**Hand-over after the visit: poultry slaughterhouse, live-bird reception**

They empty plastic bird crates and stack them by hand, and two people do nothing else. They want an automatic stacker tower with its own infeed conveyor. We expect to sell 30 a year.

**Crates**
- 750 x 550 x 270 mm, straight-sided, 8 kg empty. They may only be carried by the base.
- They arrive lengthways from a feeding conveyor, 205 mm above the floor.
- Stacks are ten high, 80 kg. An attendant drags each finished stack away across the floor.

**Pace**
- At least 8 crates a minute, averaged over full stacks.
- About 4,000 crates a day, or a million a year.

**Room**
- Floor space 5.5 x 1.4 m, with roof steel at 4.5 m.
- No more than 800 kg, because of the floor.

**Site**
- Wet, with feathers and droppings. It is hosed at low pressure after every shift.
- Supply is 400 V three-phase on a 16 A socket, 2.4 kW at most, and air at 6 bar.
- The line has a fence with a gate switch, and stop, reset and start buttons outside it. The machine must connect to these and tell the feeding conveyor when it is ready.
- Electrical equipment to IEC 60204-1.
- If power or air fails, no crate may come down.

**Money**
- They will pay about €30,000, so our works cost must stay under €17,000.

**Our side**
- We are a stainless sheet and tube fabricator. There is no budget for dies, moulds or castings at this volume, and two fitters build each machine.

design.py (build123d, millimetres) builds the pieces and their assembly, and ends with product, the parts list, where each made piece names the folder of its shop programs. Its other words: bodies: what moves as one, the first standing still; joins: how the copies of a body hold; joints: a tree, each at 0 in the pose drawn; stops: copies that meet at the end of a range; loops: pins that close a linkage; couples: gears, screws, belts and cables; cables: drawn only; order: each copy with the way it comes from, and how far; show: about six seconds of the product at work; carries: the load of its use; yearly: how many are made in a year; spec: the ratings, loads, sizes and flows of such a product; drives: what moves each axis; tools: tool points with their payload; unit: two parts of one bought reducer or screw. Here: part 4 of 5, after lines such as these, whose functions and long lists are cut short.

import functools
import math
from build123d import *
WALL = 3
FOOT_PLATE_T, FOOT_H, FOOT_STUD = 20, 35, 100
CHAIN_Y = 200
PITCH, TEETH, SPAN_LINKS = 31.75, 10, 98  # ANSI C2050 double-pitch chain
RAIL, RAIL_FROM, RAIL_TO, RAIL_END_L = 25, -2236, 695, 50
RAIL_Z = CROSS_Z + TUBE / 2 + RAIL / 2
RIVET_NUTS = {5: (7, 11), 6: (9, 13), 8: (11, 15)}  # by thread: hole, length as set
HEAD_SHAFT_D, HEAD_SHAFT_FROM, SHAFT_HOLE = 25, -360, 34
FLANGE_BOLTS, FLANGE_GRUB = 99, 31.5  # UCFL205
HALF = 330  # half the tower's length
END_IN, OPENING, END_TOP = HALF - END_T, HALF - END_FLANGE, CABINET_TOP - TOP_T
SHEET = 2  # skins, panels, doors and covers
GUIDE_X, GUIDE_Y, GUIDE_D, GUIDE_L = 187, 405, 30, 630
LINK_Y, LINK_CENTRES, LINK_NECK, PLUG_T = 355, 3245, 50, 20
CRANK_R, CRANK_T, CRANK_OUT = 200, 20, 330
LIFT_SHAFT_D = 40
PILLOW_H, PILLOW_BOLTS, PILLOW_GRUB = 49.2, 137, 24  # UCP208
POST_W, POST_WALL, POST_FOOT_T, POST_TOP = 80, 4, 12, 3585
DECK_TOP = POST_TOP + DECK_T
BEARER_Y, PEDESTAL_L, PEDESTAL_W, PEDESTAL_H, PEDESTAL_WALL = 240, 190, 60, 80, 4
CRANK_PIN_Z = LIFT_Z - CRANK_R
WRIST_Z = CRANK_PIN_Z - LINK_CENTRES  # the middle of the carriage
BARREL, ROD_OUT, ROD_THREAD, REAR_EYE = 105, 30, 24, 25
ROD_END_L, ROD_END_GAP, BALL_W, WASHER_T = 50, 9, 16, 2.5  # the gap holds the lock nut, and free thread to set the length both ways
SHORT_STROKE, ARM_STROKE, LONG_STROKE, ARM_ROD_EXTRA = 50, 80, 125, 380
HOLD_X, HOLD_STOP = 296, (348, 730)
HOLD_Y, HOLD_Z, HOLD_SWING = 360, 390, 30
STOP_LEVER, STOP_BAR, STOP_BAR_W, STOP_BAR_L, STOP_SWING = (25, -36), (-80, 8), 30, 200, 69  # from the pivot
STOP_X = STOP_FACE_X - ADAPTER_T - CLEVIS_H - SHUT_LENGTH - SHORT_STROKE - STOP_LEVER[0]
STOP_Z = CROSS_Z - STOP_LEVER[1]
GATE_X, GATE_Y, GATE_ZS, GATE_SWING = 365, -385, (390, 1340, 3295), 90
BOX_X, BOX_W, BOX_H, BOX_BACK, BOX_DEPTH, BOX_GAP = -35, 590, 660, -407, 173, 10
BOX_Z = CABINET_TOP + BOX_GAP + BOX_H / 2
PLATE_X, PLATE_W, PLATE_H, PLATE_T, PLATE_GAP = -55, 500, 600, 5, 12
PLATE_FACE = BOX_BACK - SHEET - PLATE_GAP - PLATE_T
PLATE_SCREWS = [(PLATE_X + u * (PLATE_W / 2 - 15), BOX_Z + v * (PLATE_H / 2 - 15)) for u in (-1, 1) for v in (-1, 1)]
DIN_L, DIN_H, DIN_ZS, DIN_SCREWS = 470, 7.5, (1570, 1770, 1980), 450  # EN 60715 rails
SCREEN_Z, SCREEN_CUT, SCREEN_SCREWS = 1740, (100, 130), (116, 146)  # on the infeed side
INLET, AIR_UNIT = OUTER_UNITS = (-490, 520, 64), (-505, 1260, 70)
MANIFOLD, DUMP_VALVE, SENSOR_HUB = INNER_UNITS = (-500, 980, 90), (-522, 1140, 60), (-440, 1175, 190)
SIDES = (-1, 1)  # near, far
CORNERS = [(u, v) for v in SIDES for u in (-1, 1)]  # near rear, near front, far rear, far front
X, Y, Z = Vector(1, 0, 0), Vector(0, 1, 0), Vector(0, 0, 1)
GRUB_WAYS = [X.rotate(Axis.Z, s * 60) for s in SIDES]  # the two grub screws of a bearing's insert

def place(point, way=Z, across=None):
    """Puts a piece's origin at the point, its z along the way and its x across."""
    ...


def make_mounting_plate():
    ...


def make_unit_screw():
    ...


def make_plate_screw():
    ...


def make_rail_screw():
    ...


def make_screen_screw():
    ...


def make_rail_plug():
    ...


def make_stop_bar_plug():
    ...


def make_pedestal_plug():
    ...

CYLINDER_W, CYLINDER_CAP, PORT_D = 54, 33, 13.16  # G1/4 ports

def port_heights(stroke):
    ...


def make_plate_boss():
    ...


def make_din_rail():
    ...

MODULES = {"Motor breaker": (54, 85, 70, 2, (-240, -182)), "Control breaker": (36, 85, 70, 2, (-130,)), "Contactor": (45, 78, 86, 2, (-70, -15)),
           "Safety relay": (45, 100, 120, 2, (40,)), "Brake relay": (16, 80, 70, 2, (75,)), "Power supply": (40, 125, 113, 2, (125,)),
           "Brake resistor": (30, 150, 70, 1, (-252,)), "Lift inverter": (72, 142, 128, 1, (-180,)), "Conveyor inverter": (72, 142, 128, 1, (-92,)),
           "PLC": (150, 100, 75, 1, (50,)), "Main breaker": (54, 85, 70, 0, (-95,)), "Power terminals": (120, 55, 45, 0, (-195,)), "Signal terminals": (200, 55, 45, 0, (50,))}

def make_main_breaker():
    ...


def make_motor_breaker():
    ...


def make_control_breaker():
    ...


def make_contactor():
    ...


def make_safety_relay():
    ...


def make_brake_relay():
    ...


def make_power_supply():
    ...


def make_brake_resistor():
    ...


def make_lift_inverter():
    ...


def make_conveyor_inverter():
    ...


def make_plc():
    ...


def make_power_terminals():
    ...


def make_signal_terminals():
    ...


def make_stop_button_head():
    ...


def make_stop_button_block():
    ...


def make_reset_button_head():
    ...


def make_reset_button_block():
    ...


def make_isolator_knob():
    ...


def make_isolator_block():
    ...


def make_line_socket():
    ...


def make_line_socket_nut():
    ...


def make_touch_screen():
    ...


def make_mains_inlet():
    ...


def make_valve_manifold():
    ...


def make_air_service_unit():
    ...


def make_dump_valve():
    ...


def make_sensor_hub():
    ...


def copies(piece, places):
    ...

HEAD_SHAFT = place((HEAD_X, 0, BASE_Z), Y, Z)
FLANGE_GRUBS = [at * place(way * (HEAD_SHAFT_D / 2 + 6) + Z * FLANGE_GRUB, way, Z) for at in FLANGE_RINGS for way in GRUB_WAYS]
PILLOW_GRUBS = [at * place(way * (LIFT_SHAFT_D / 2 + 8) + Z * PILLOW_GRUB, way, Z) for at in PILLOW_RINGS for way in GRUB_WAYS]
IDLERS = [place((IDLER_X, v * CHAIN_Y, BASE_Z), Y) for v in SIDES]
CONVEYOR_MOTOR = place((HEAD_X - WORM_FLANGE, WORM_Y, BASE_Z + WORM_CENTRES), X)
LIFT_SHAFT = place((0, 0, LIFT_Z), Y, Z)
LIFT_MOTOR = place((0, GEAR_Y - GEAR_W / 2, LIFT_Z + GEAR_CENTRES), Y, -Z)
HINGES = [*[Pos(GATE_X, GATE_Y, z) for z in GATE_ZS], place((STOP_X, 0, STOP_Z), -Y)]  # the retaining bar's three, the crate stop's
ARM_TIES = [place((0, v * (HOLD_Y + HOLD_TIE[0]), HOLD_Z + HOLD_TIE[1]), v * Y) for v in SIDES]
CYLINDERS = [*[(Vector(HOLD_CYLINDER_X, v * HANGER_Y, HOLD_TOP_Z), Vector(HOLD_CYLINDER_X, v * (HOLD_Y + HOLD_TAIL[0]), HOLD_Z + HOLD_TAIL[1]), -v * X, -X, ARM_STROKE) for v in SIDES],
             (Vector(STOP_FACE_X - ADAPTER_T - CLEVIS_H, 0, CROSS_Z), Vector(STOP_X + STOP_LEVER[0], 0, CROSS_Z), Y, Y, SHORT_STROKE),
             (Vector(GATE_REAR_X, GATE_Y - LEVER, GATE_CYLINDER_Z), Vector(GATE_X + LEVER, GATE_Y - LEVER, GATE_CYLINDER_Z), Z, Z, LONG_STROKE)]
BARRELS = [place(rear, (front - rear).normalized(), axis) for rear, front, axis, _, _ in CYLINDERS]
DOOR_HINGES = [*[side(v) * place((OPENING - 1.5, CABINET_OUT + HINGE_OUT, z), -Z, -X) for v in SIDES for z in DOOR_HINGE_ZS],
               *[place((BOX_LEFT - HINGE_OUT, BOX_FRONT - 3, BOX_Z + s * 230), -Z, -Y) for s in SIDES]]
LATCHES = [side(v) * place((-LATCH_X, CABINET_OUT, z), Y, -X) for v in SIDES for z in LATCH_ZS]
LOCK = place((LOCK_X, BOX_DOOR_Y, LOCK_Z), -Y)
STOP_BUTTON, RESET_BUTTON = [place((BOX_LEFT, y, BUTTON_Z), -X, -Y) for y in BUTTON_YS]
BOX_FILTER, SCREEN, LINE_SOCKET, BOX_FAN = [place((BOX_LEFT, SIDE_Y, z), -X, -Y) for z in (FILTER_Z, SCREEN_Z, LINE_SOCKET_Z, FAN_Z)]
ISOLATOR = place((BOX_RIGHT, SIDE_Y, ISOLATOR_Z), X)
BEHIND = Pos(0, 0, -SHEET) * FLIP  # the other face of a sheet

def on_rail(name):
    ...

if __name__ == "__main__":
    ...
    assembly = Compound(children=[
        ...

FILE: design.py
        *copies(make_rail_plug(), [place((RAIL_TO, v * CHAIN_Y, RAIL_Z), X) for v in SIDES]),  # Rail plug
        *copies(make_stop_bar_plug(), [place((STOP_X + STOP_BAR[0], v * STOP_BAR_L / 2, STOP_Z + STOP_BAR[1]), v * Y) for v in SIDES]),  # Stop bar plug
        *copies(make_pedestal_plug(), [place((u * PEDESTAL_L / 2, v * BEARER_Y, DECK_TOP + PEDESTAL_H / 2), u * X) for u, v in CORNERS]),  # Pedestal plug
        *copies(make_plate_boss(), [place((x, BOX_BACK - SHEET, z), -Y) for x, z in PLATE_SCREWS]),  # Plate boss
        place((PLATE_X, PLATE_FACE + PLATE_T, BOX_Z), -Y) * make_mounting_plate(),  # Mounting plate-1
        *copies(make_plate_screw(), [place((x, PLATE_FACE, z), -Y) for x, z in PLATE_SCREWS]),  # Plate screw
        *copies(make_din_rail(), [place((PLATE_X, PLATE_FACE, z), -Y) for z in DIN_ZS]),  # DIN rail
        *copies(make_rail_screw(), [place((PLATE_X + s * DIN_SCREWS / 2, PLATE_FACE - 1, z), -Y) for z in DIN_ZS for s in SIDES]),  # Rail screw
        *copies(make_main_breaker(), on_rail("Main breaker")),  # Main breaker

        *copies(make_motor_breaker(), on_rail("Motor breaker")),  # Motor breaker
        *copies(make_control_breaker(), on_rail("Control breaker")),  # Control breaker
        *copies(make_contactor(), on_rail("Contactor")),  # Contactor
        *copies(make_safety_relay(), on_rail("Safety relay")),  # Safety relay
        *copies(make_brake_relay(), on_rail("Brake relay")),  # Brake relay
        *copies(make_power_supply(), on_rail("Power supply")),  # Power supply
        *copies(make_brake_resistor(), on_rail("Brake resistor")),  # Brake resistor
        *copies(make_lift_inverter(), on_rail("Lift inverter")),  # Lift inverter
        *copies(make_conveyor_inverter(), on_rail("Conveyor inverter")),  # Conveyor inverter
        *copies(make_plc(), on_rail("PLC")),  # PLC
        *copies(make_power_terminals(), on_rail("Power terminals")),  # Power terminals
        *copies(make_signal_terminals(), on_rail("Signal terminals")),  # Signal terminals
        ISOLATOR * make_isolator_knob(),  # Isolator knob-1
        ISOLATOR * BEHIND * make_isolator_block(),  # Isolator block-1
        STOP_BUTTON * make_stop_button_head(),  # Stop button head-1
        STOP_BUTTON * BEHIND * make_stop_button_block(),  # Stop button block-1
        RESET_BUTTON * make_reset_button_head(),  # Reset button head-1
        RESET_BUTTON * BEHIND * make_reset_button_block(),  # Reset button block-1
        LINE_SOCKET * make_line_socket(),  # Line socket-1
        LINE_SOCKET * BEHIND * make_line_socket_nut(),  # Line socket nut-1
        SCREEN * make_touch_screen(),  # Touch screen-1
        *copies(make_screen_screw(), [SCREEN * Pos(u * SCREEN_SCREWS[0] / 2, v * SCREEN_SCREWS[1] / 2) * BEHIND for u, v in CORNERS]),  # Screen screw
        place((-HALF, *INLET[:2]), -X) * make_mains_inlet(),  # Mains inlet-1
        place((-END_IN, *MANIFOLD[:2]), X) * make_valve_manifold(),  # Valve manifold-1
        place((-HALF, *AIR_UNIT[:2]), -X, -Y) * make_air_service_unit(),  # Air service unit-1
        place((-END_IN, *DUMP_VALVE[:2]), X) * make_dump_valve(),  # Dump valve-1
        place((-END_IN, *SENSOR_HUB[:2]), X) * make_sensor_hub(),  # Sensor hub-1
        *copies(make_unit_screw(), [place((-HALF, y, z + s * pitch / 2), -X) for y, z, pitch in INNER_UNITS for s in SIDES]),  # Unit screw
        *copies(make_unit_screw(), [place((-END_IN, y, z + s * pitch / 2), X) for y, z, pitch in OUTER_UNITS for s in SIDES]),  # Unit screw
    ])


# ---- Pieces

STEEL, BRUSHED = "stainless steel 304", "stainless steel"


def tapped(d, pitch, way, depth, points, male=False):
    return [{"male": male, "d": d, "pitch": pitch, "from": list(Vector(p)), "to": list(Vector(p) + way * depth)} for p in points]


def made(name, material=STEEL, finish=BRUSHED):
    return {"folder": name.lower().replace(" ", "_"), "material": material, "finish": finish}


def bought(name, material, finish, grams, threads=()):
    return {"bought": name, "material": material, "finish": finish, "grams": grams, **({"threads": threads} if threads else {})}


def locked(kind, d, pitch, length, grams, head=0):
    """A screw with a patch of thread lock; head is how much of its length is a countersunk head."""
    return bought(f"{kind} M{d} x {length}, with thread lock", STEEL, BRUSHED, grams, tapped(d, pitch, Z, length - head, [(0, 0, -length)], True))


MADE = [
    "Side beam", "Base rail", "Outrigger", "Cross tube", "Stop cross tube", "Tie cross tube", "Beam cap", "Tube cap", "Foot plate", "Chain rail", "Rail bracket",
    "Take up plate", "Head shaft", "Shaft spacer", "Torque pad", "Drive cover", "Drive cover end", "Cover tab", "Sensor tab", "Stop lug", "Stop arm", "Stop bar",
    "Stand leg", "Side plate", "Tie spacer", "Slide rod", "Near rear end", "Near front end", "Far rear end", "Far front end", "Near inner skin", "Far inner skin", "Cabinet header",
    "Near cabinet top", "Far cabinet top", "Floor tray", "Guide bracket", "Arm cylinder hanger", "Bar cylinder hanger", "Cabinet door", "Door stop", "Guide post",
    "Carriage sleeve", "Carriage plate", "Ledge arm", "Lifting ledge", "Sensor mast", "Lift link", "Link plug", "Wrist spacer", "Crank spacer", "Holding arm",
    "Arm tie", "Pivot boss", "Arm pin", "Hinge pin", "Right post", "Left post", "Hinge post", "Post foot", "Column panel", "Cable conduit", "Head beam",
    "Head bearer", "Head deck", "Head ceiling", "Head tongue", "Bearing pedestal", "Torque lug", "Lift shaft", "Crank arm", "Crank hub", "Hood", "Hood end",
    "Hood handle", "Retaining bar", "Bar arm", "Bar elbow", "Hinge boss", "Hinge plate", "Hinge lug", "Bar lever", "Stop bow", "Bow gusset", "Control box",
    "Box rim", "Box door", "Mounting plate", "Bearing bolt sleeve", "Tie bolt sleeve", "Clevis bolt sleeve", "Rail end", "Jack block", "Cable bar", "Arm stop pin", "Hinge packer",
    "Return hanger", "Eye bracket", "Clevis adapter", "Rod riser", "Skin roof", "Back bow", "Pivot doubler", "Stop shoe", "Shoe rib"]
STANDARD = {  # grub screws are set with a drop of thread lock
    "Bearing bolt": "ISO4017 M10x70", "Bracket bolt": "ISO4017 M10x25", "Tie bolt": "ISO4017 M10x130", "Nut M10": "ISO7040 M10",
    "Washer M10": "ISO7089 M10", "Take up bolt": "ISO4017 M8x16", "Jack screw": "ISO4017 M8x60", "Jack nut": "ISO4035 M8",
    "Box bolt": "ISO4017 M8x30", "Nut M8": "ISO7040 M8", "Idler bolt": "ISO4017 M12x50", "Nut M12": "ISO7040 M12",
    "Washer M12": "ISO7089 M12", "Rod nut": "ISO4035 M12x1.25", "Pillow bolt": "ISO4017 M14x45", "Nut M14": "ISO7040 M14",
    "Washer M14": "ISO7089 M14", "Foot nut": "ISO4035 M16", "Wrist bolt": "ISO4017 M20x100", "Nut M20": "ISO7040 M20",
    "Link nut": "ISO4035 M20x1.5", "Panel screw": "ISO7380 M6x16", "Cover screw": "ISO7380 M6x10", "Hood screw": "ISO7380 M6x12",
    "Unit screw": "ISO7380 M6x10", "Knob screw": "ISO7380 M6x10", "Plate screw": "ISO7380 M6x12", "Rail screw": "ISO7380 M5x8",
    "Screen screw": "ISO7380 M5x8", "Sprocket grub screw": "ISO4026 M6x12", "Flange grub screw": "ISO4026 M6x6", "Pivot grub screw": "ISO4026 M6x8",
    "Pillow grub screw": "ISO4026 M8x8", "Hub grub screw": "ISO4026 M8x12", "Clevis bolt": "ISO4017 M6x25", "Nut M6": "ISO7040 M6", "Washer M6": "ISO7089 M6",
    "Pin clip": "DIN6799 12"}

HEX_SCREW, SUNK_SCREW = "hexagon screw", "countersunk screw"  # to ISO 4017 and ISO 10642
FOOT = "stainless levelling foot M16 x 100, base 80, 800 kg"
CHAIN = f"stainless double-pitch roller chain C2050, {2 * SPAN_LINKS + TEETH} pitches"
IDLER = "stainless idler sprocket C2050, 10 teeth, on a sealed ball bearing, bore 12"
FLANGE_BEARING = "oval flanged ball bearing unit UCFL205, thermoplastic housing, sealed stainless insert with grub screws, shaft 25"
PILLOW_BLOCK = "stainless pillow block ball bearing UCP208 with grub screws, shaft 40, 49.2 high, bolts 137 apart"
CONVEYOR_GEARMOTOR = "worm gearmotor: reducer size 63, 20 to 1, hollow bore 25, torque arm; IEC 80 induction motor 0.75 kW, 1400 rpm, 400 V, IP66"
LIFT_GEARMOTOR = "parallel-shaft helical gearmotor: reducer 600 N m, 50 to 1, hollow bore 40; IEC 90L induction motor 1.5 kW, 1420 rpm, 400 V, IP66, with 24 V spring brake 16 N m and encoder"
LINK_END = "stainless male rod end M20 x 1.5 with sealed self-aligning ball bearing, bore 20"
ROD_END = "stainless female rod end M12 x 1.25, bore 12, 19 kN"
SHORT_CYLINDER, ARM_CYLINDER, LONG_CYLINDER = [f"ISO 15552 air cylinder 40 x {s}, magnetic piston, 754 N at 6 bar, with rear eye MP4 and clevis MP2{more}"
                                               for s, more in ((SHORT_STROKE, ""), (ARM_STROKE, f", piston rod extended by {ARM_ROD_EXTRA}, and spring-closed rod lock, 1000 N, that opens only above 3 bar"), (LONG_STROKE, ""))]
DOOR_HINGE = "stainless weld-on loose-pin butt hinge 60 x 35"
LATCH = "quarter-turn latch with detents, M6 stud with thread lock"
BOX_LOCK = "quarter-turn swing-handle cabinet lock with detents, M22 barrel, cam 50"
STOP_SWITCH, RESET_SWITCH = "emergency stop button 22 mm, 40 mm mushroom, two NC contacts, IP66", "push button 22 mm, one NO contact, 24 V, IP66"
MAIN_SWITCH = "lockable isolator switch, 3 poles, 400 V 25 A, 22 mm mounting"
LINE_CONNECTOR = "M23 panel socket, 19 poles, keyed, 24 V, IP67, M20 x 1.5 with lock nut"
SENSOR_THREAD = tapped(12, 1, -Z, 16, [(0, 0)], True)
HEAD_THREAD, BLOCK_THREAD = tapped(22, 1, -Z, 14, [(0, 0)], True), tapped(22, 1, Z, 14, [(0, 0)])
PISTON_THREAD = tapped(12, 1.25, Z, ROD_THREAD, [(0, 0, -ROD_END_L - ROD_END_GAP)], True)


def port_threads(stroke):
    return tapped(PORT_D, 1.337, -Y, 10, [(0, CYLINDER_W / 2, z) for z in port_heights(stroke)])


def unit_threads(unit):
    return tapped(6, 1, Z, 10, [(0, s * unit[2] / 2) for s in SIDES])


PIECES = {
    **{name: made(name) for name in MADE},
    "Wear strip": made("Wear strip", "HDPE", "white plastic"),  # UHMW-PE
    "Return shoe": made("Return shoe", "HDPE", "white plastic"),  # UHMW-PE
    "Box gasket": made("Box gasket", "foam", "light grey plastic"),  # closed-cell EPDM
    **{name: {"bought": size, "material": STEEL, "finish": BRUSHED} for name, size in STANDARD.items()},
    "Clinch nut": {"bought": "CLINCH M6", "material": "stainless steel 420", "finish": BRUSHED},  # the hardened kind, sold for stainless sheet
    "Shaft end washer": bought("stainless shaft end washer 10.5 x 40 x 3", STEEL, BRUSHED, 28),
    "Sprocket key": bought("parallel key DIN6885 A 8 x 7 x 25, stainless", STEEL, BRUSHED, 10),
    "Reducer key": bought("parallel key DIN6885 A 8 x 7 x 50, stainless", STEEL, BRUSHED, 21),
    "Lift key": bought("parallel key DIN6885 A 12 x 8 x 50, stainless", STEEL, BRUSHED, 36),
    "Lift reducer key": bought("parallel key DIN6885 A 12 x 8 x 110, stainless", STEEL, BRUSHED, 81),
    "Bush circlip": bought("bore circlip DIN 472 42 x 1.75, groove 44.5 x 1.85, stainless", "stainless spring steel 301", BRUSHED, 5.4),
    **{name: bought(f"stainless blind rivet nut M{d}, countersunk head, knurled", STEEL, BRUSHED, grams, tapped(d, pitch, -Z, RIVET_NUTS[d][1] - wall - 2, [(0, 0, -wall - 2)])) | {"set": True}
       for name, d, pitch, wall, grams in (("Strip nut", 5, 0.8, WALL, 2), ("Panel nut", 6, 1, POST_WALL, 4), ("Hinge nut", 8, 1.25, POST_WALL, 6))},
    "Foot stud": bought(FOOT, STEEL, BRUSHED, 215, tapped(16, 2, Z, FOOT_STUD, [(0, 0)], True)),
    "Foot base": bought(FOOT, STEEL, BRUSHED, 200),
    "Pivot bush": bought("flanged plain bush 16 x 18 x 12, flange 24, plastic", "acetal (POM)", "dark grey plastic", 1.2),
    "Guide bush": bought("flanged plain bush 30 x 34 x 26, flange 42, plastic", "acetal (POM)", "dark grey plastic", 9),
    "Carriage buffer": bought("rubber ring buffer 52 x 22 for a 30 shaft", "rubber EPDM", "black rubber", 36),
    "Torque bush": bought("rubber-metal torque arm bush 12 x 30 x 22", STEEL, "black rubber", 55),  # rubber between two thin steel sleeves
    "Flange bearing housing": bought(FLANGE_BEARING, "PBT-GF30", "white plastic", 230),
    "Flange bearing ring": bought(FLANGE_BEARING, "stainless steel 420", "bright steel", 86, [t for way in GRUB_WAYS for t in tapped(6, 1, way, 4.35, [way * (HEAD_SHAFT_D / 2) + Z * FLANGE_GRUB])]),
    "Pillow block housing": bought(PILLOW_BLOCK, STEEL, BRUSHED, 1720),
    "Pillow block ring": bought(PILLOW_BLOCK, "stainless steel 420", "bright steel", 280, [t for way in GRUB_WAYS for t in tapped(8, 1.25, way, 5.9, [way * (LIFT_SHAFT_D / 2) + Z * PILLOW_GRUB])]),
    "Shaft collar": bought("stainless clamp collar 40 x 60 x 15", STEEL, BRUSHED, 180),
    "Drive sprocket": bought("stainless sprocket C2050, 10 teeth, bore 25, keyway 8", STEEL, BRUSHED, 960, tapped(6, 1, -X, 11.7, [(27.5, 0, 18)])),
    "Idler sprocket": bought(IDLER, STEEL, BRUSHED, 570),
    "Idler ring": bought(IDLER, "stainless steel 420", "bright steel", 80),
    "Conveyor chain": bought(CHAIN, STEEL, BRUSHED, 5600),
    "Link rod end": bought(LINK_END, STEEL, BRUSHED, 290, tapped(20, 1.5, Z, 45, [(0, 0, -78)], True)),
    "Link ball": bought(LINK_END, "stainless steel 420", "chrome", 90),
    "Cylinder rod end": bought(ROD_END, STEEL, BRUSHED, 81, tapped(12, 1.25, Z, 22, [(0, 0, -ROD_END_L)])),
    "Cylinder ball": bought(ROD_END, "stainless steel 420", "chrome", 26),
    "Worm reducer housing": bought(CONVEYOR_GEARMOTOR, "aluminium", "#3a6ea5 paint", 4200),
    "Worm reducer output": bought(CONVEYOR_GEARMOTOR, "steel C45", "steel", 1900),
    "Worm reducer input": bought(CONVEYOR_GEARMOTOR, "steel C45", "steel", 750),
    "Conveyor motor stator": bought(CONVEYOR_GEARMOTOR, "aluminium", "#3a6ea5 paint", 7000),
    "Conveyor motor rotor": bought(CONVEYOR_GEARMOTOR, "steel C45", "steel", 3000),
    "Conveyor motor cowl": bought(CONVEYOR_GEARMOTOR, "mild steel S235", "#3a6ea5 paint", 350),
    "Lift reducer housing": bought(LIFT_GEARMOTOR, "cast iron", "#3a6ea5 paint", 18000),
    "Lift reducer output": bought(LIFT_GEARMOTOR, "steel C45", "steel", 5800),
    "Lift reducer input": bought(LIFT_GEARMOTOR, "steel C45", "steel", 2400),
    "Lift motor stator": bought(LIFT_GEARMOTOR, "aluminium", "#3a6ea5 paint", 10000),
    "Lift motor rotor": bought(LIFT_GEARMOTOR, "steel C45", "steel", 4600),
    "Lift motor cowl": bought(LIFT_GEARMOTOR, "mild steel S235", "#3a6ea5 paint", 550),
    "Lift brake": bought(LIFT_GEARMOTOR, "mild steel S235", "zinc steel", 2600),
    "Lift encoder": bought(LIFT_GEARMOTOR, "aluminium", "black paint", 250),
    "Arm cylinder barrel": bought(ARM_CYLINDER, "aluminium", "anodised aluminium", 1500, port_threads(ARM_STROKE)),
    "Arm cylinder rod": bought(ARM_CYLINDER, STEEL, "chrome", 935, PISTON_THREAD),
    "Arm cylinder clevis": bought(ARM_CYLINDER, STEEL, BRUSHED, 330),
    "Short cylinder barrel": bought(SHORT_CYLINDER, "aluminium", "anodised aluminium", 750, port_threads(SHORT_STROKE)),
    "Short cylinder rod": bought(SHORT_CYLINDER, STEEL, "chrome", 285, PISTON_THREAD),
    "Short cylinder clevis": bought(SHORT_CYLINDER, STEEL, BRUSHED, 330),
    "Long cylinder barrel": bought(LONG_CYLINDER, "aluminium", "anodised aluminium", 930, port_threads(LONG_STROKE)),
    "Long cylinder rod": bought(LONG_CYLINDER, STEEL, "chrome", 405, PISTON_THREAD),
    "Long cylinder clevis": bought(LONG_CYLINDER, STEEL, BRUSHED, 330),
    "Flow control": bought("one-way flow control elbow, G1/4, for 8 mm tube", STEEL, "nickel", 45, tapped(PORT_D, 1.337, -Z, 8, [(0, 0)], True)),
    "Reed switch": bought("reed switch 24 V for a cylinder's slot, with clamp screw", "PA6", "black plastic", 8),
    "Frame leaf": bought(DOOR_HINGE, STEEL, BRUSHED, 42),
    "Door leaf": bought(DOOR_HINGE, STEEL, BRUSHED, 33),
    "Door pin": bought(DOOR_HINGE, STEEL, BRUSHED, 15),
    "Latch stud": bought(LATCH, STEEL, BRUSHED, 15, tapped(6, 1, -Z, 8, [(0, 0)], True)),
    "Latch button": bought(LATCH, "PA6-GF30", "black plastic", 22),
    "Door knob": bought("stainless knob 26, tapped M6", STEEL, BRUSHED, 60, tapped(6, 1, Z, 12, [(0, 0)])),
    "Lock housing": bought(BOX_LOCK, STEEL, "chrome", 150, tapped(22, 1.5, -Z, 18, [(0, 0)], True)),
    "Lock nut": bought(BOX_LOCK, STEEL, BRUSHED, 10, tapped(22, 1.5, Z, 5, [(0, 0)])),
    "Lock handle": bought(BOX_LOCK, STEEL, "chrome", 90),
    "Lock cam": bought(BOX_LOCK, STEEL, BRUSHED, 40),
    "Lift sensor": bought("inductive proximity switch M12 x 1, 24 V PNP, IP67, with plug", STEEL, "nickel", 30, SENSOR_THREAD),
    "Photo eye": bought("diffuse photoelectric sensor M12 x 1, 24 V PNP, IP67, with plug", STEEL, "nickel", 30, SENSOR_THREAD),
    "Door switch": bought("inductive safety switch M12 x 1, 24 V, two channels, IP67, with plug", STEEL, "yellow paint", 30, SENSOR_THREAD),
    "Plate boss": bought("stainless weld boss M6, 20 x 12", STEEL, BRUSHED, 27, tapped(6, 1, Z, PLATE_GAP, [(0, 0)])),
    "Box spacer": bought("stainless spacer sleeve 8.5 x 20 x 10", STEEL, BRUSHED, 20),
    "Cable bushing": bought("rubber multi-cable grommet with strain relief, IP66, for a 50 hole and five cables of 4 to 12", "rubber EPDM", "black rubber", 42),
    "Signal bushing": bought("rubber multi-cable grommet with strain relief, IP66, for a 50 hole and six cables of 5 to 8", "rubber EPDM", "black rubber", 46),
    "Slot liner": bought("rubber edge protection strip for 5 sheet, 590 long", "rubber EPDM", "black rubber", 12),
    "Cable grommet": bought("rubber grommet for a 12 hole and a 4 mm cable", "rubber EPDM", "black rubber", 1),
    "Earth stud": bought("stainless weld-on earth stud M6 x 14 on a 20 boss, with nut", STEEL, BRUSHED, 14),
    "Filter fan": bought("snap-in filter fan 24 V 5 W, 55 m3/h, IP55, for a 92 x 92 cut-out", "ABS V0", "light grey plastic", 190),
    "Inlet filter": bought("snap-in filter grille, IP55, for a 92 x 92 cut-out", "ABS V0", "light grey plastic", 80),
    "Duct liner": bought("PVC cable conduit 32 x 1.5, 740 long", "PVC", "grey plastic", 150),
    "Conduit bush": bought("rubber grommet for a 29 hole in 6 sheet, bore 26", "rubber EPDM", "black rubber", 2),
    "Deck bush": bought("rubber grommet for a 29 hole in 5 sheet, bore 26", "rubber EPDM", "black rubber", 2),
    "Rail plug": bought("ribbed end cap for square tube 25 x 3", "LDPE", "black plastic", 3),
    "Stop bar plug": bought("ribbed end cap for square tube 30 x 3", "LDPE", "black plastic", 4),
    "Pedestal plug": bought("ribbed end cap for tube 80 x 60 x 4", "LDPE", "black plastic", 17),
    "Strip screw": locked(SUNK_SCREW, 5, 0.8, 20, 3.5, 3.1),
    "Ledge screw": locked(SUNK_SCREW, 6, 1, 16, 4.5, 3.7),
    "Arm tie bolt": locked(HEX_SCREW, 6, 1, 20, 6.5),
    "Adapter screw": locked(SUNK_SCREW, 6, 1, 30, 7, 3.7),
    "Return bolt": locked(HEX_SCREW, 6, 1, 50, 12),
    "Hinge bolt": locked(HEX_SCREW, 8, 1.25, 20, 13),
    "Long clevis bolt": locked(HEX_SCREW, 8, 1.25, 50, 23),
    "Head bolt": locked(HEX_SCREW, 10, 1.5, 16, 20),
    "Shaft end bolt": locked(HEX_SCREW, 10, 1.5, 20, 22),
    "Guide bolt": locked(HEX_SCREW, 12, 1.75, 25, 35),
    "Lever bolt": locked(HEX_SCREW, 12, 1.75, 30, 39),
    "Torque bolt": locked(HEX_SCREW, 12, 1.75, 40, 46),
    "Splice screw": locked("socket cap screw", 12, 1.75, 20, 32),
    "Crank bolt": locked(HEX_SCREW, 20, 2.5, 60, 200),
    "DIN rail": bought("top-hat rail EN 60715 35 x 7.5, 470 long", "galvanised steel DX51D", "zinc steel", 165),
    "Main breaker": bought("circuit breaker, 3 poles, 400 V C16", "PA6 V0", "light grey plastic", 350),
    "Motor breaker": bought("circuit breaker, 3 poles, 400 V C10", "PA6 V0", "light grey plastic", 350),
    "Control breaker": bought("circuit breaker, 2 poles, 230 V C4", "PA6 V0", "light grey plastic", 230),
    "Contactor": bought("contactor 400 V 12 A, coil 24 V, mirror contact", "PA6 V0", "dark grey plastic", 480),
    "Safety relay": bought("configurable safety relay 24 V, 20 safe inputs for contacts or OSSD pairs, 4 safe outputs 2 A, monitored reset", "PA6 V0", "yellow plastic", 240),
    "Brake relay": bought("interface relay 24 V 6 A with flyback diode", "PA6 V0", "orange plastic", 60),
    "Power supply": bought("rail power supply 230 V to 24 V 5 A, 120 W", "aluminium", "aluminium", 600),
    "Brake resistor": bought("braking resistor 400 ohm 200 W with thermal switch, on a rail clip", "aluminium", "anodised aluminium", 500),
    "Lift inverter": bought("frequency inverter 400 V 1.5 kW 4.1 A with brake chopper, on a rail clip", "PC-ABS V0", "dark grey plastic", 1300),
    "Conveyor inverter": bought("frequency inverter 400 V 0.75 kW 2.3 A, on a rail clip", "PC-ABS V0", "dark grey plastic", 1100),
    "PLC": bought("PLC 24 V, 24 inputs with encoder counter, 16 outputs, RS-485", "PC-ABS V0", "light grey plastic", 600),
    "Power terminals": bought("row of rail terminal blocks 4 mm2 with earth terminals", "PA6 V0", "grey plastic", 220),
    "Signal terminals": bought("row of rail terminal blocks 1.5 mm2", "PA6 V0", "grey plastic", 300),
    "Isolator knob": bought(MAIN_SWITCH, "PA6", "black plastic", 30, HEAD_THREAD),
    "Isolator block": bought(MAIN_SWITCH, "PA6 V0", "grey plastic", 130, BLOCK_THREAD),
    "Stop button head": bought(STOP_SWITCH, "PA6", "red plastic", 35, HEAD_THREAD),
    "Stop button block": bought(STOP_SWITCH, "PA6 V0", "black plastic", 40, BLOCK_THREAD),
    "Reset button head": bought(RESET_SWITCH, "PA6", "blue plastic", 15, HEAD_THREAD),
    "Reset button block": bought(RESET_SWITCH, "PA6 V0", "black plastic", 30, BLOCK_THREAD),
    "Line socket": bought(LINE_CONNECTOR, "brass", "nickel", 50, tapped(20, 1.5, -Z, 14, [(0, 0)], True)),
    "Line socket nut": bought(LINE_CONNECTOR, "brass", "nickel", 6, tapped(20, 1.5, Z, 4, [(0, 0)])),
    "Touch screen": bought("touch screen panel 5.7 inch, 24 V 6 W, IP66 front", "PC-ABS", "black plastic", 450, tapped(5, 0.8, Z, 8, [(u * SCREEN_SCREWS[0] / 2, v * SCREEN_SCREWS[1] / 2) for u, v in CORNERS])),
    "Mains inlet": bought("panel inlet IEC 60309, 400 V 16 A, 3P + N + E, IP67", "PA6 V0", "red plastic", 160, unit_threads(INLET)),
    "Valve manifold": bought("manifold of four 5/2 double-solenoid valves, 24 V 2 W each, 8 mm push-in ports, two 4 mm outlets straight from its supply, multipole plug", "aluminium", "anodised aluminium", 900, unit_threads(MANIFOLD)),
    "Air service unit": bought("wash-down filter-regulator G1/2 with lockable venting valve", "aluminium", "grey paint", 700, unit_threads(AIR_UNIT)),
    "Dump valve": bought("3/2 solenoid dump and soft-start valve, spring return to exhaust, 24 V 3 W, with pressure switch and silencer", "aluminium", "anodised aluminium", 550, unit_threads(DUMP_VALVE)),
    "Sensor hub": bought("sensor distribution box 24 V, sixteen M12 sockets, IP67", "PBT-GF30", "black plastic", 450, unit_threads(SENSOR_HUB)),
}

# ---- Bodies and joins


def each(name, *numbers):
    return [f"{name}-{k}" for k in numbers]


def span(name, first, last):
    return each(name, *range(first, last + 1))


def number(k, *names):
    return [f"{name}-{k}" for name in names]


def share(k, count, *names):
    """The k-th set of so many copies of each piece."""
    return [copy for name in names for copy in span(name, (k - 1) * count + 1, k * count)]


NEAR_FAR = ((1, "near", -1), (2, "far", 1))
ENDS = number(1, "Near rear end", "Near front end", "Far rear end", "Far front end")
TOPS = number(1, "Near cabinet top", "Far cabinet top")
SKINS = number(1, "Near inner skin", "Far inner skin")
POSTS = ["Right post-1", "Hinge post-1", "Left post-1", "Right post-2"]
DOORS = ["Cabinet door-1", "Cabinet door-2", "Box door-1"]
SWINGS = ("near arms", "far arms", "crate stop", "retaining bar")  # what each cylinder swings
BARREL_COPIES, ROD_COPIES, CLEVIS_COPIES = [each(f"Arm cylinder {part}", 1, 2) + number(1, f"Short cylinder {part}", f"Long cylinder {part}") for part in ("barrel", "rod", "clevis")]
BASE_CROSSES = [*span("Cross tube", 1, 5), "Stop cross tube-1"]
STAND_CROSSES = ["Tie cross tube-2", "Cross tube-6", "Cross tube-7"]
RAIL_UNITS = {f"{name}-{k + 1}": f"DIN rail-{unit[3] + 1}" for name, unit in MODULES.items() for k in range(len(unit[4]))}

BODIES = {
    "frame": [],
    "head shaft": number(1, "Head shaft", "Reducer key", "Shaft spacer", "Worm reducer output", "Shaft end washer", "Shaft end bolt")
    + share(1, 2, "Drive sprocket", "Sprocket key", "Sprocket grub screw", "Flange bearing ring") + span("Flange grub screw", 1, 4),
    "conveyor rotor": number(1, "Conveyor motor rotor", "Worm reducer input"),
    "crankshaft": number(1, "Lift shaft", "Lift reducer output", "Lift reducer key", "Shaft collar") + each("Lift key", 1, 2) + each("Link ball", 3, 4)
    + share(1, 2, "Crank hub", "Crank arm", "Hub grub screw", "Crank spacer", "Crank bolt", "Pillow block ring") + span("Pillow grub screw", 1, 4),
    "lift rotor": number(1, "Lift motor rotor", "Lift reducer input"),
    **{f"{name} idler": each("Idler sprocket", k) for k, name, _ in NEAR_FAR},
    **{f"{name} link": each("Lift link", k) + [c for end in (k, k + 2) for c in number(end, "Link plug", "Link nut", "Link rod end")] for k, name, _ in NEAR_FAR},
    **{f"{name} carriage": number(k, "Carriage plate", "Lifting ledge", "Wrist spacer", "Wrist bolt", "Nut M20", "Link ball")
       + share(k, 2, "Carriage sleeve", "Ledge arm") + share(k, 4, "Guide bush", "Bush circlip", "Ledge screw") for k, name, _ in NEAR_FAR},
    **{f"{name} arms": share(k, 2, "Holding arm", "Pivot bush") + share(k, 4, "Arm tie bolt") + number(k, "Arm tie", "Cylinder ball", "Lever bolt", "Washer M12") for k, name, _ in NEAR_FAR},
    "crate stop": number(1, "Stop arm", "Stop bar") + each("Stop bar plug", 1, 2) + ["Hinge boss-4"] + each("Pivot bush", 11, 12) + number(3, "Cylinder ball", "Lever bolt", "Washer M12"),
    "retaining bar": number(1, "Retaining bar", "Bar lever", "Stop bow", "Bow gusset", "Stop shoe") + each("Shoe rib", 1, 2) + share(1, 3, "Bar arm", "Bar elbow", "Hinge boss") + span("Tube cap", 5, 8)
    + span("Pivot bush", 5, 10) + number(4, "Cylinder ball", "Lever bolt", "Washer M12"),
    **{f"{name} barrel": [BARREL_COPIES[k]] + share(k + 1, 2, "Flow control", "Reed switch") for k, name in enumerate(SWINGS)},
    **{f"{name} piston": [ROD_COPIES[k]] + number(k + 1, "Rod nut", "Cylinder rod end") for k, name in enumerate(SWINGS)},
    **{f"{name} door": [f"Cabinet door-{k}", f"Earth stud-{5 + k}"] + share(k, 2, "Door leaf", "Door knob", "Knob screw") for k, name, _ in NEAR_FAR},
    **{f"latch {k}": each("Latch button", k) for k in range(1, 5)},
    "box door": number(1, "Box door", "Lock housing", "Lock nut") + each("Door leaf", 5, 6) + each("Hinge packer", 1, 2) + ["Earth stud-2"],
    "box lock": number(1, "Lock handle", "Lock cam"),
}


def pairs(first, second, how="weld"):
    """Joins the copies one to one; each of a shorter second list takes its share of the first."""
    return [[copy, second[k * len(second) // len(first)], how] for k, copy in enumerate(first)]


def all_to_all(first, second):
    return [[a, b, "weld"] for a in first for b in second]


JOINS = [  # all welds are TIG, pickled afterwards
    *all_to_all([*BASE_CROSSES, "Tie cross tube-1"], each("Side beam", 1, 2)),
    *all_to_all(BASE_CROSSES, each("Chain rail", 1, 2)),
    *pairs(share(1, 2, "Rail end", "Jack block"), share(1, 2, "Chain rail", "Take up plate")),
    *pairs(span("Outrigger", 1, 4), each("Side beam", 1, 2)), *pairs(span("Outrigger", 1, 4), each("Base rail", 1, 2)),
    *pairs(share(1, 4, "Bearing bolt sleeve", "Tie bolt sleeve") + each("Clevis bolt sleeve", 1, 2), share(1, 2, "Side beam", "Tie cross tube") + ["Stop cross tube-1"]),
    *pairs(span("Beam cap", 1, 8), share(1, 2, "Side beam", "Base rail")),
    *pairs(span("Foot plate", 1, 10), each("Side beam", 1, 2) + each("Base rail", 1, 1, 2, 2) + span("Stand leg", 1, 4)),
    *pairs(each("Rail bracket", 1, 2, 1, 2), share(1, 2, "Side beam", "Chain rail")),
    *pairs(span("Cover tab", 1, 3) + ["Torque pad-1"], number(2, "Side beam", "Side beam", "Base rail", "Side beam")),
    *pairs(span("Sensor tab", 1, 3), ["Cross tube-2", "Tie cross tube-1", POSTS[0]]), *pairs(each("Eye bracket", 1, 2), ["Chain rail-1"]),
    *pairs(span("Return hanger", 1, 8), 2 * ["Cross tube-2", "Stop cross tube-1", "Cross tube-3", "Cross tube-5"]),
    *pairs(each("Stop lug", 1, 2), ["Stop cross tube-1"]), *pairs(["Stop bar-1", "Hinge boss-4"], ["Stop arm-1"]),
    *pairs(span("Tube cap", 1, 8), span("Stand leg", 1, 4) + span("Bar arm", 1, 3) + ["Retaining bar-1"]),
    *pairs(span("Stand leg", 1, 4), each("Side plate", 1, 2)), *all_to_all(each("Side plate", 1, 2), STAND_CROSSES),
    *pairs(span("Rod riser", 1, 6), 3 * STAND_CROSSES[:2]), *pairs(span("Rod riser", 1, 6), span("Slide rod", 1, 3)), *pairs(span("Slide rod", 1, 3), STAND_CROSSES[2:]),
    *pairs(ENDS, span("Outrigger", 1, 4)), *pairs(ENDS, SKINS), *pairs(ENDS, TOPS), *pairs(ENDS, span("Pivot boss", 1, 4)),
    *[join for other in (ENDS, span("Pivot boss", 1, 4), span("Arm stop pin", 1, 4)) for join in pairs(span("Pivot doubler", 1, 4), other)],
    *pairs(each("Skin roof", 1, 2, 1, 2), SKINS + each("Cabinet header", 1, 3)), *pairs(TOPS, ["Back bow-1"]),
    *pairs(ENDS, each("Cabinet header", 1, 3)), *pairs(ENDS, each("Cabinet header", 2, 4)), *pairs(span("Cabinet header", 1, 4), TOPS),
    *pairs(ENDS, span("Arm stop pin", 1, 4)), *pairs(ENDS, each("Cable bar", 1, 2)), *pairs(span("Earth stud", 3, 7), [TOPS[0], ENDS[0], ENDS[3], *DOORS[:2]]),
    *pairs(each("Door stop", 1, 2), ENDS[1:3]), ["Sensor mast-1", "Floor tray-1", "weld"],
    *pairs(span("Frame leaf", 1, 6), [ENDS[0], ENDS[3], "Control box-1"]), *pairs(span("Door leaf", 1, 4) + each("Hinge packer", 1, 2), DOORS),
    *pairs(each("Door leaf", 5, 6), each("Hinge packer", 1, 2)),
    *pairs(span("Carriage sleeve", 1, 4), each("Carriage plate", 1, 2)), *pairs(span("Ledge arm", 1, 4), span("Carriage sleeve", 1, 4)),
    *pairs(each("Link plug", 1, 3, 2, 4), each("Lift link", 1, 2)),
    *pairs(span("Post foot", 1, 4), POSTS), ["Cable conduit-1", POSTS[0], "weld"],
    *pairs(share(1, 2, "Head beam", "Bearing pedestal") + span("Head bearer", 1, 3) + span("Head tongue", 1, 4) + ["Torque lug-1"], ["Head deck-1"]),
    *all_to_all(span("Head bearer", 1, 3), [*each("Head beam", 1, 2), "Head ceiling-1"]),
    *pairs(each("Crank arm", 1, 2), each("Crank hub", 1, 2)), *pairs(share(1, 2, "Hood end", "Hood handle"), ["Hood-1"]),
    *pairs(span("Bar arm", 1, 3), span("Bar elbow", 1, 3)), *pairs(span("Bar arm", 1, 3), span("Hinge boss", 1, 3)),
    *pairs(span("Bar elbow", 1, 3) + number(1, "Stop bow", "Bow gusset"), ["Retaining bar-1"]), ["Bar lever-1", "Bar arm-2", "weld"],
    *all_to_all(each("Shoe rib", 1, 2), number(1, "Stop bow", "Stop shoe")), *pairs(span("Hinge lug", 1, 6), span("Hinge plate", 1, 3)),
    ["Drive cover end-1", "Drive cover-1", "weld"], *pairs(["Box rim-1", "Earth stud-1"] + span("Plate boss", 1, 4), ["Control box-1"]), ["Earth stud-2", "Box door-1", "weld"],
    *pairs(span("Guide bush", 1, 8), span("Carriage sleeve", 1, 4), "press"), *pairs(span("Bush circlip", 1, 8), span("Carriage sleeve", 1, 4), "snap"),
    *pairs(span("Pivot bush", 1, 4), span("Holding arm", 1, 4), "press"), *pairs(span("Pivot bush", 5, 12), span("Hinge boss", 1, 4), "press"),
    *pairs(each("Torque bush", 1, 2), number(1, "Worm reducer housing", "Lift reducer housing"), "press"),
    *pairs(span("Clinch nut", 1, 8), each("Hood end", 1, 2) + ENDS[1:3], "press"), *pairs(span("Carriage buffer", 1, 4), span("Guide post", 1, 4), "press"),
    *pairs(each("Rail plug", 1, 2), each("Chain rail", 1, 2), "press"), *pairs(span("Pedestal plug", 1, 4) + each("Stop bar plug", 1, 2), each("Bearing pedestal", 1, 2) + ["Stop bar-1"], "press"),
    # rivet nuts are upset behind the wall with a setting tool
    *pairs(span("Strip nut", 1, 12), each("Chain rail", 1, 2), "crimp"), *pairs(span("Panel nut", 1, 16), POSTS[::2] + POSTS[1::2], "crimp"),
    *pairs(each("Hinge nut", 1, 2), ["Hinge post-1"], "crimp"),
    *pairs(each("Side beam", 1, 2), ["Duct liner-1"], "glue"), *pairs(number(1, "Conduit bush", "Deck bush"), [TOPS[0], "Head deck-1"], "snap"),
    *pairs(each("Slot liner", 1, 2), each("Floor tray", 1, 2), "glue"),
    *pairs(number(1, "Filter fan", "Inlet filter"), ["Control box-1"], "snap"),
    *pairs(span("Pin clip", 1, 4), span("Hinge pin", 1, 4), "snap"),
    ["Shaft collar-1", "Lift shaft-1", "clamp"], *pairs(span("Reed switch", 1, 8), BARREL_COPIES, "clamp"),
    ["Box gasket-1", "Box rim-1", "glue"], *pairs(number(1, "Cable bushing", "Signal bushing"), TOPS[:1], "snap"), ["Cable grommet-1", ENDS[0], "snap"],
    *[[unit, rail, "snap"] for unit, rail in RAIL_UNITS.items()],
]

# ---- Joints


def joint(name, at, axis, travel=None, on="frame", moves=None, kind="hinge", **more):
    return {"name": name, "type": kind, "on": on, "moves": moves or name, "at": list(at), "axis": list(axis), **({"range": travel} if travel else {}), **more}


JOINTS = [
    joint("conveyor", HEAD_SHAFT.position, Y, moves="head shaft"),
    joint("conveyor rotor", CONVEYOR_MOTOR.position, X),
    *[joint(f"{name} idler", IDLERS[k - 1].position, Y) for k, name, _ in NEAR_FAR],
    joint("lift", LIFT_SHAFT.position, Y, moves="crankshaft"),
    joint("lift rotor", LIFT_MOTOR.position, Y),
    *[joint(f"{name} link", (0, v * LINK_Y, CRANK_PIN_Z), Y, on="crankshaft") for _, name, v in NEAR_FAR],
    *[joint(f"{name} carriage", (GUIDE_X, v * GUIDE_Y, WRIST_Z), Z, [0, 2 * CRANK_R], kind="slide") for _, name, v in NEAR_FAR],
    *[joint(f"{name} arms", (HOLD_X, v * HOLD_Y, HOLD_Z), v * X, [0, HOLD_SWING]) for _, name, v in NEAR_FAR],
    joint("crate stop", HINGES[3].position, Y, [0, STOP_SWING]),
    joint("retaining bar", HINGES[1].position, -Z, [0, GATE_SWING]),
    *[joint(f"{name} barrel", c[0], c[2], [-6, 6]) for name, c in zip(SWINGS, CYLINDERS)],  # a clevis swings further once its rod end is unbolted
    *[joint(f"{name} piston", c[1], (c[1] - c[0]).normalized(), [0, c[4]] if name == "crate stop" else [-c[4], 0], f"{name} barrel", kind="slide")
      for name, c in zip(SWINGS, CYLINDERS)],
    *[joint(f"latch {k}", LATCHES[k - 1].position, Y, holds_by=number(k, "Latch stud", "Latch button")) for k in range(1, 5)],
    *[joint(f"{name} door", DOOR_HINGES[2 * k - 1].position, -Z, [0, wide], after={f"latch {2 * k - 1}": 90, f"latch {2 * k}": 90}, holds_by="hand")
      for (k, name, _), wide in zip(NEAR_FAR, (180, 178.5))],  # the far door's knob meets the drive cover
    joint("box door", DOOR_HINGES[4].position, -Z, [0, 180], after={"box lock": 90}, holds_by="hand"),
    joint("box lock", LOCK.position, Y, on="box door", holds_by=number(1, "Lock housing", "Lock handle")),
]

# ---- Order of assembly


def put(names, way, travel=60, **more):
    return {"put": [names] if isinstance(names, str) else names, "from": list(way), "travel": travel, **more}


def lead(names, *moves):
    return {"put": [names] if isinstance(names, str) else names, "path": [list(move) for move in moves]}


def group(name, first, *steps):
    return {"group": name, "steps": [{"put": [first] if isinstance(first, str) else first}, *steps]}


def cylinder_group(k, along, ports):
    return group(f"cylinder {k}", [BARREL_COPIES[k - 1], ROD_COPIES[k - 1], CLEVIS_COPIES[k - 1]], put(f"Rod nut-{k}", along, 40),
                 put(number(k, "Cylinder rod end", "Cylinder ball"), along, 40), put(share(k, 2, "Flow control", "Reed switch"), ports, 20))


def bolted(numbers, way, *moves):
    return [put(each("Bracket bolt", *numbers), way, 35), lead(each("Nut M10", *numbers), *(moves or [-way * 20]))]


def swing(at, axis, angle):
    return {"at": list(at.position), "axis": list(axis), "angle": angle}


def cabinet_steps(k, name, v):
    rear, front, out = 2 * k - 1, 2 * k, v * Y
    return [
        *[group(f"{name} {end} end", ENDS[c - 1], put(f"Pivot doubler-{c}", -u * X), put(f"Pivot boss-{c}", -u * X), put(f"Arm stop pin-{c}", u * X),
                *([put(share(2 + k, 2, "Clinch nut"), -out, 20)] if u != v else []))
          for end, c, u in (("rear", rear, -1), ("front", front, 1))],
        put(f"@{name} rear end", Z), put(f"Floor tray-{k}", X), put(f"@{name} front end", Z, 100),
        *bolted((4 * k - 3, 4 * k - 2), -X), *bolted((4 * k - 1, 4 * k), X), *([put("Sensor mast-1", Z, 1300)] if k == 1 else []), put(f"Cable bar-{k}", Z, 1100),
        put(f"Cabinet header-{rear}", -out), put(f"Cabinet header-{front}", out), put(TOPS[k - 1], Z), put(SKINS[k - 1], -out), put(f"Skin roof-{k}", -out),
        lead(f"Door stop-{k}", X * (v * 70), out * 60), lead(f"Earth stud-{3 + k}", X * (-v * 70), out * 80), *([lead("Earth stud-3", -Z * 60, out * 80)] if k == 1 else []),
        put(share(k, 2, "Frame leaf"), out), lead(f"Slot liner-{k}", Z * 30, out * 120)]


def mechanism_steps(k, name, v):
    """What lies in the cabinet goes in, and comes out, through its door."""
    rear, front, out = 2 * k - 1, 2 * k, v * Y
    barrel = Plane(BARRELS[k - 1])
    return [
        group(f"{name} carriage", f"Carriage plate-{k}", put(f"Carriage sleeve-{rear}", -X), put(f"Carriage sleeve-{front}", X), put(share(k, 2, "Ledge arm"), -out),
              *[put(each(piece, c - 2, c), way) for piece in ("Guide bush", "Bush circlip") for c, way in ((4 * k - 1, -Z), (4 * k, Z))]),
        lead(f"@{name} carriage", Z * 80, out * 380),
        put(share(k, 2, "Carriage buffer"), out, 220), lead(share(k, 2, "Guide post"), Z * 565, out * 220), put(share(k, 2, "Guide bolt"), -Z, 35),
        put(f"Lifting ledge-{k}", Z), put(share(k, 4, "Ledge screw"), Z, 30), *link_steps(k, name, v),
        lead(f"Arm tie-{k}", X * 55, out * 200) | {"turn": swing(ARM_TIES[k - 1] * Pos(-HOLD_X, 0, 0), -Y, 35)},
        *[step for c, inward in ((rear, X), (front, -X)) for step in (
            group(f"arm {c}", f"Holding arm-{c}", put(f"Pivot bush-{c}", inward, 20)), lead(f"@arm {c}", inward * 15, Z * 500, inward * 45, out * 300),
            lead(f"Arm pin-{c}", inward * 38, Z * 450, inward * 25, out * 300), lead(f"Pivot grub screw-{c}", Z * 270, inward * 60, Z * 180, out * 300))],
        *[step for c, u in ((rear, -1), (front, 1)) for step in (lead(f"Guide bracket-{c}", Z * 30, X * (-u * 70), out * 220), *bolted([8 + c], u * X, X * (-u * 70), out * 220))],
        *[lead(each("Arm tie bolt", c - 2, c), out * 25, inward * 100, out * 100) for c, inward in ((4 * k - 1, X), (4 * k, -X))],
        cylinder_group(k, barrel.z_dir, barrel.y_dir),
        group(f"{name} arm drive", f"@cylinder {k}", put(f"Arm cylinder hanger-{k}", Z), put(share(k, 4, "Clevis bolt"), Z, 30), put(share(k, 4, "Nut M6"), -Z, 15)),
        put(f"Washer M12-{k}", -X, 20), lead(f"@{name} arm drive", -X * 65, Z * 50, out * 220), *bolted((11 + 2 * k, 12 + 2 * k), X, -X * 90, out * 220),
        lead(f"Lever bolt-{k}", -X * 45, Z * 50, out * 220), lead(f"Door switch-{k}", -out * 30, X * (v * 60), out * 120)]


def link_steps(k, name, v):
    """The link gets both rod ends on the bench, and goes in from the side, over the cabinet's top. Its upper rod end levels the ledge."""
    ends, out = ((k, -Z), (k + 2, Z)), v * Y
    return [group(f"{name} link", f"Lift link-{k}", *[put(number(c, *names), way) for names in (["Link plug"], ["Link nut"], ["Link rod end", "Link ball"]) for c, way in ends]),
            lead(f"@{name} link", Z * 1200, out * 300), lead(f"Wrist spacer-{k}", X * 60, Z * 80, out * 300), put(f"Wrist bolt-{k}", out, 110),
            lead(f"Nut M20-{k}", -out * 26, X * 80, Z * 80, out * 350) | {"aside": {f"Wrist bolt-{k}": list(out * 10)}}]  # the bolt is held back while its nut passes the skin


ORDER = [
    # the base
    group("stop bracket", "Stop cross tube-1", put(each("Clevis bolt sleeve", 1, 2), X), put(each("Stop lug", 1, 2), -X)),  # its lugs are reamed in line on the bench
    {"put": ["Side beam-1"]}, put([*span("Cross tube", 1, 5), "Tie cross tube-1"], Y), put("@stop bracket", Y), put("Side beam-2", Y), put(span("Outrigger", 1, 4) + each("Chain rail", 1, 2), Z),
    put("Duct liner-1", -Y, 760), put(each("Base rail", 1, 2), Z), put(each("Beam cap", 1, 3, 5, 7) + each("Rail end", 1, 2), -X), put(each("Beam cap", 2, 4, 6, 8), X), put(span("Foot plate", 1, 6), -Z),
    put(share(1, 2, "Rail bracket", "Sensor tab", "Eye bracket") + span("Cover tab", 1, 3), Z), put("Torque pad-1", Y), put(span("Return hanger", 1, 8), -Z, 30),
    put(span("Bearing bolt sleeve", 1, 4), Y), put(each("Tie bolt sleeve", 1, 2), X),
    *[step for near_far in NEAR_FAR for step in cabinet_steps(*near_far)], put("Back bow-1", Z),
    # the run-out stand and the feet
    group("stand", "Side plate-1", put(each("Stand leg", 1, 2), -Y), put(STAND_CROSSES, Y), put("Side plate-2", Y), put(each("Stand leg", 3, 4), Y),
          put(each("Tie bolt sleeve", 3, 4), -X), put(span("Foot plate", 7, 10), -Z, 30), put(span("Tube cap", 1, 4) + span("Rod riser", 1, 6), Z), put(span("Slide rod", 1, 3), Z)),
    put(each("Tie spacer", 1, 2), X), put("@stand", X), put(each("Washer M10", 1, 2), X), put(each("Tie bolt", 1, 2), X, 140), put(each("Washer M10", 3, 4), -X, 30),
    put(each("Nut M10", 23, 24), -X, 30), put(span("Foot nut", 1, 10), -Z, 20), *[put(number(k, "Foot stud", "Foot base"), -Z, 110) for k in range(1, 11)],
    # the conveyor; each chain is laid round its sprockets and closed with its connecting link
    put(each("Rail plug", 1, 2), X, 20), put(span("Strip nut", 1, 12), Z, 30), put(span("Wear strip", 1, 6), Z), put(span("Strip screw", 1, 12), Z, 30),
    *[step for k in (1, 2) for step in (
        group(f"take up {k}", f"Take up plate-{k}", put(f"Jack block-{k}", Y), put(f"Jack nut-{k}", -X), put(f"Jack screw-{k}", -X, 70)), put(f"@take up {k}", Y, 40))],
    put(span("Take up bolt", 1, 4), Y, 30), put(each("Photo eye", 1, 2, 4, 5), -Z, 30),

    *[step for k, _, v in NEAR_FAR for step in (put(share(k, 4, "Return shoe"), v * Y), put(share(k, 8, "Washer M6"), v * Y, 20), put(share(k, 8, "Return bolt"), v * Y))],
    *[put(number(k, "Idler sprocket", "Idler ring"), -Y, 40) for k in (1, 2)], put(each("Idler bolt", 1, 2), -Y), put(each("Nut M12", 1, 2), Y, 30),
    *[step for k, _, v in NEAR_FAR for step in (put(number(k, "Flange bearing housing", "Flange bearing ring"), -v * Y), put(share(k, 2, "Bearing bolt"), v * Y, 80),
                                                put(share(9 + k, 2, "Nut M10"), -v * Y, 30))],
    put(each("Drive sprocket", 1, 2), Z, 120), put("Head shaft-1", Y, 760),
    put(each("Sprocket key", 1, 2), Z, 20, aside={f"Drive sprocket-{k}": [0, v * 45, 0] for k, _, v in NEAR_FAR}), put(each("Sprocket grub screw", 1, 2), Z, 30),
    *[put(f"Flange grub screw-{k}", Plane(at).z_dir, 20) for k, at in enumerate(FLANGE_GRUBS, 1)],
    put("Shaft spacer-1", Y, 200), put("Reducer key-1", Z, 20),
    group("worm reducer", number(1, "Worm reducer housing", "Worm reducer output", "Worm reducer input"), put("Torque bush-1", -Y, 40)), put("@worm reducer", Y, 130),
    lead(number(1, "Conveyor motor stator", "Conveyor motor rotor", "Conveyor motor cowl"), -X * 45, Z * 220), put(["Shaft end washer-1", "Washer M12-5"], Y, 20), put(["Shaft end bolt-1", "Torque bolt-1"], Y, 45),
    *[{"put": each("Conveyor chain", k), "in_place": "wound"} for k in (1, 2)],
    # the crate stop
    cylinder_group(3, -X, -Z), group("stop drive", "@cylinder 3", put("Clevis adapter-1", X), put(span("Adapter screw", 1, 4), X, 40), put(span("Nut M6", 13, 16), -X, 15)),
    put("@stop drive", Z, 150), put(each("Long clevis bolt", 1, 2), X), put("Washer M12-3", -Y, 15),
    group("crate stop", "Stop arm-1", put("Hinge boss-4", Y, 80), put("Stop bar-1", -X), put("Pivot bush-11", Y, 20), put("Pivot bush-12", -Y, 20),
          *[put(f"Stop bar plug-{k}", v * Y, 20) for k, _, v in NEAR_FAR]),
    put("@crate stop", Z, 120), put("Hinge pin-4", -Y, 110), put("Pin clip-4", -X, 25), put("Lever bolt-3", Y, 40),
    # the posts, and the works of the cabinets
    *[group(f"post {k}", POSTS[k - 1], put(f"Post foot-{k}", -Z), *([put("Cable conduit-1", X), put("Sensor tab-3", -X)] if k == 1 else [])) for k in range(1, 5)],
    *[put(f"@post {k}", Z) for k in range(1, 5)], put(span("Panel nut", 1, 8) + each("Hinge nut", 1, 2), X, 30), put(span("Panel nut", 9, 16), -X, 30),
    put(span("Splice screw", 1, 8), -Z, 30), put("Photo eye-3", -Y, 30),
    lead(span("Lift sensor", 1, 3), -X * 22, -Y * 35, X * 70, Z * 60, -Y * 200), *[step for near_far in NEAR_FAR for step in mechanism_steps(*near_far)],
    # the head and the lift
    group("head frame", "Head deck-1", put(span("Head tongue", 1, 4), -Z), put(each("Head beam", 1, 2), -Z), put(span("Head bearer", 1, 3), -Z, 100), put("Head ceiling-1", -Z),
          put(each("Bearing pedestal", 1, 2) + ["Torque lug-1"], Z)),
    put("@head frame", Z, 150), put(span("Head bolt", 1, 4), -X, 30), put(span("Head bolt", 5, 8), X, 30),
    *[group(f"{name} crank", f"Crank hub-{k}", put(f"Crank arm-{k}", v * Y)) for k, name, v in NEAR_FAR],
    group("lift drive", "Lift shaft-1", put("Lift reducer key-1", Z, 20),
          put(number(1, "Lift reducer housing", "Lift reducer output", "Lift reducer input", "Lift motor stator", "Lift motor rotor", "Lift motor cowl", "Lift brake", "Lift encoder"), Y, 620),
          put("Shaft collar-1", -Y, 420), *[put(number(k, "Pillow block housing", "Pillow block ring"), v * Y, 140) for k, _, v in NEAR_FAR],
          put(each("Lift key", 1, 2), Z, 20), *[put(f"@{name} crank", v * Y, 80) for _, name, v in NEAR_FAR], put(each("Hub grub screw", 1, 2), Z, 20),
          *[put(f"Pillow grub screw-{k}", Plane(at).z_dir, 20) for k, at in enumerate(PILLOW_GRUBS, 1)], put("Torque bush-2", -Y, 40)),
    put("@lift drive", Z, 300), *[lead(each(name, k, k + 2), Z * 50, X * (u * 320)) for name in ("Washer M14", "Pillow bolt") for k, _, u in NEAR_FAR],
    *[lead(each("Nut M14", k, k + 2), -Z * 25, X * (u * 60)) for k, _, u in NEAR_FAR], put("Washer M12-6", -Y, 20), put("Torque bolt-2", -Y, 45),
    *[put(each("Pedestal plug", k, k + 2), u * X, 20) for k, _, u in NEAR_FAR],
    *[step for k, _, v in NEAR_FAR for step in (lead(f"Crank spacer-{k}", X * 80, Z * 300), put(f"Crank bolt-{k}", v * Y, 70))],
    *[put(f"Column panel-{k}", v * Y) for k, _, v in NEAR_FAR], put(span("Panel screw", 1, 8), X, 20), put(span("Panel screw", 9, 16), -X, 20),
    # the retaining bar
    *[group(f"hinge {k}", f"Hinge plate-{k}", put(share(k, 2, "Hinge lug"), X)) for k in (1, 2, 3)], *[put(f"@hinge {k}", X) for k in (1, 2, 3)],
    put(span("Hinge bolt", 1, 6), X, 30), put(span("Nut M8", 1, 4), -X, 15),
    group("retaining bar", "Retaining bar-1", put(span("Bar elbow", 1, 3), -Y), put(span("Bar arm", 1, 3), -X), put(span("Hinge boss", 1, 3), Z, 80), put(span("Tube cap", 5, 7), -X),
          put("Tube cap-8", Z), put("Bar lever-1", -Y), put("Bow gusset-1", X), put("Stop bow-1", X, 200), put(each("Shoe rib", 1, 2), Y), put("Stop shoe-1", -X),
          put(each("Pivot bush", 5, 7, 9), -Z, 20), put(each("Pivot bush", 6, 8, 10), Z, 20)),
    put("@retaining bar", X, 100), put(span("Hinge pin", 1, 3), Z, 110), put(span("Pin clip", 1, 3), -X, 16),
    cylinder_group(4, X, -Y), put("Washer M12-4", Z, 20), lead("@cylinder 4", -X * 180, -Y * 220), put("Lever bolt-4", Z, 40),
    lead("Bar cylinder hanger-1", -X * 10, -Z * 60, -Y * 220), *bolted((17, 18), Z, -Z * 50, -Y * 220), lead(span("Clevis bolt", 9, 12), -X * 30, -Z * 60, -Y * 220),
    put(span("Nut M6", 9, 12), X, 15),
    # electrics and air
    lead(number(1, "Valve manifold", "Dump valve", "Sensor hub"), X * 90, -Y * 220), put(span("Unit screw", 1, 6), -X, 20),
    put(number(1, "Mains inlet", "Air service unit", "Cable grommet"), -X), put(span("Unit screw", 7, 10), X, 20),
    group("control box", "Control box-1", put(span("Plate boss", 1, 4) + ["Earth stud-1"], -Y, 200), put("Box rim-1", -Y), put(each("Frame leaf", 5, 6), -X), put("Box gasket-1", -Y)),
    put(span("Box spacer", 1, 4), Z), put("@control box", -Y, 220), put(span("Box bolt", 1, 4), Z, 30),
    lead(each("Nut M8", 6, 8), -Z * 45, X * 20, -Y * 100), lead(each("Nut M8", 5, 7), -Z * 20, X * 20, -Y * 70, -Z * 25, -Y * 120),
    put(number(1, "Cable bushing", "Signal bushing"), Z, 40),
    lead("Conduit bush-1", -Z * 70, X * 80, -Y * 280), put("Deck bush-1", Z),
    put("Mounting plate-1", -Y, 200), put(span("Plate screw", 1, 4) + span("DIN rail", 1, 3), -Y, 200), put(span("Rail screw", 1, 6), -Y, 20),
    put(number(1, "Touch screen", "Stop button head", "Reset button head", "Line socket", "Inlet filter", "Filter fan"), -X),
    lead(span("Screen screw", 1, 4) + number(1, "Stop button block", "Reset button block", "Line socket nut"), X * 45, -Y * 180),
    put("Isolator knob-1", X), lead("Isolator block-1", -X * 80, -Y * 150), put(list(RAIL_UNITS), -Y, 200),
    # covers and doors
    *[group(f"{name} hood end", f"Hood end-{k}", put(share(k, 2, "Clinch nut"), Z, 20)) for k, name, _ in NEAR_FAR],
    group("hood", "Hood-1", put("@near hood end", -Y), put("@far hood end", Y), put("Hood handle-1", -X), put("Hood handle-2", X)),
    put("@hood", Z, 450), *[lead(share(k, 2, "Hood screw"), -Z * 130, Y * (-v * 250)) for k, _, v in NEAR_FAR],
    group("drive cover", "Drive cover-1", put("Drive cover end-1", X)), lead("@drive cover", Z * 163, X * 600), put(each("Cover screw", 1, 2), -Y, 20), put("Cover screw-3", Y, 20),
    *[step for k, name, v in NEAR_FAR for step in (
        group(f"{name} door", DOORS[k - 1], put(share(k, 2, "Door leaf", "Door knob"), v * Y), put([*share(k, 2, "Knob screw"), f"Earth stud-{5 + k}"], -v * Y, 20)),
        put(f"@{name} door", v * Y, turn=swing(DOOR_HINGES[2 * k - 1], -Z, 90)), lead(share(k, 2, "Door pin"), Z * 70, Y * (v * 80)),
        *[put(number(c, "Latch stud", "Latch button"), v * Y, 20) for c in (2 * k - 1, 2 * k)])],
    group("box door", "Box door-1", put("Earth stud-2", Y), put(each("Hinge packer", 1, 2), -X), put(each("Door leaf", 5, 6), -X), put(number(1, "Lock housing", "Lock handle"), -Y), put("Lock nut-1", Y)),
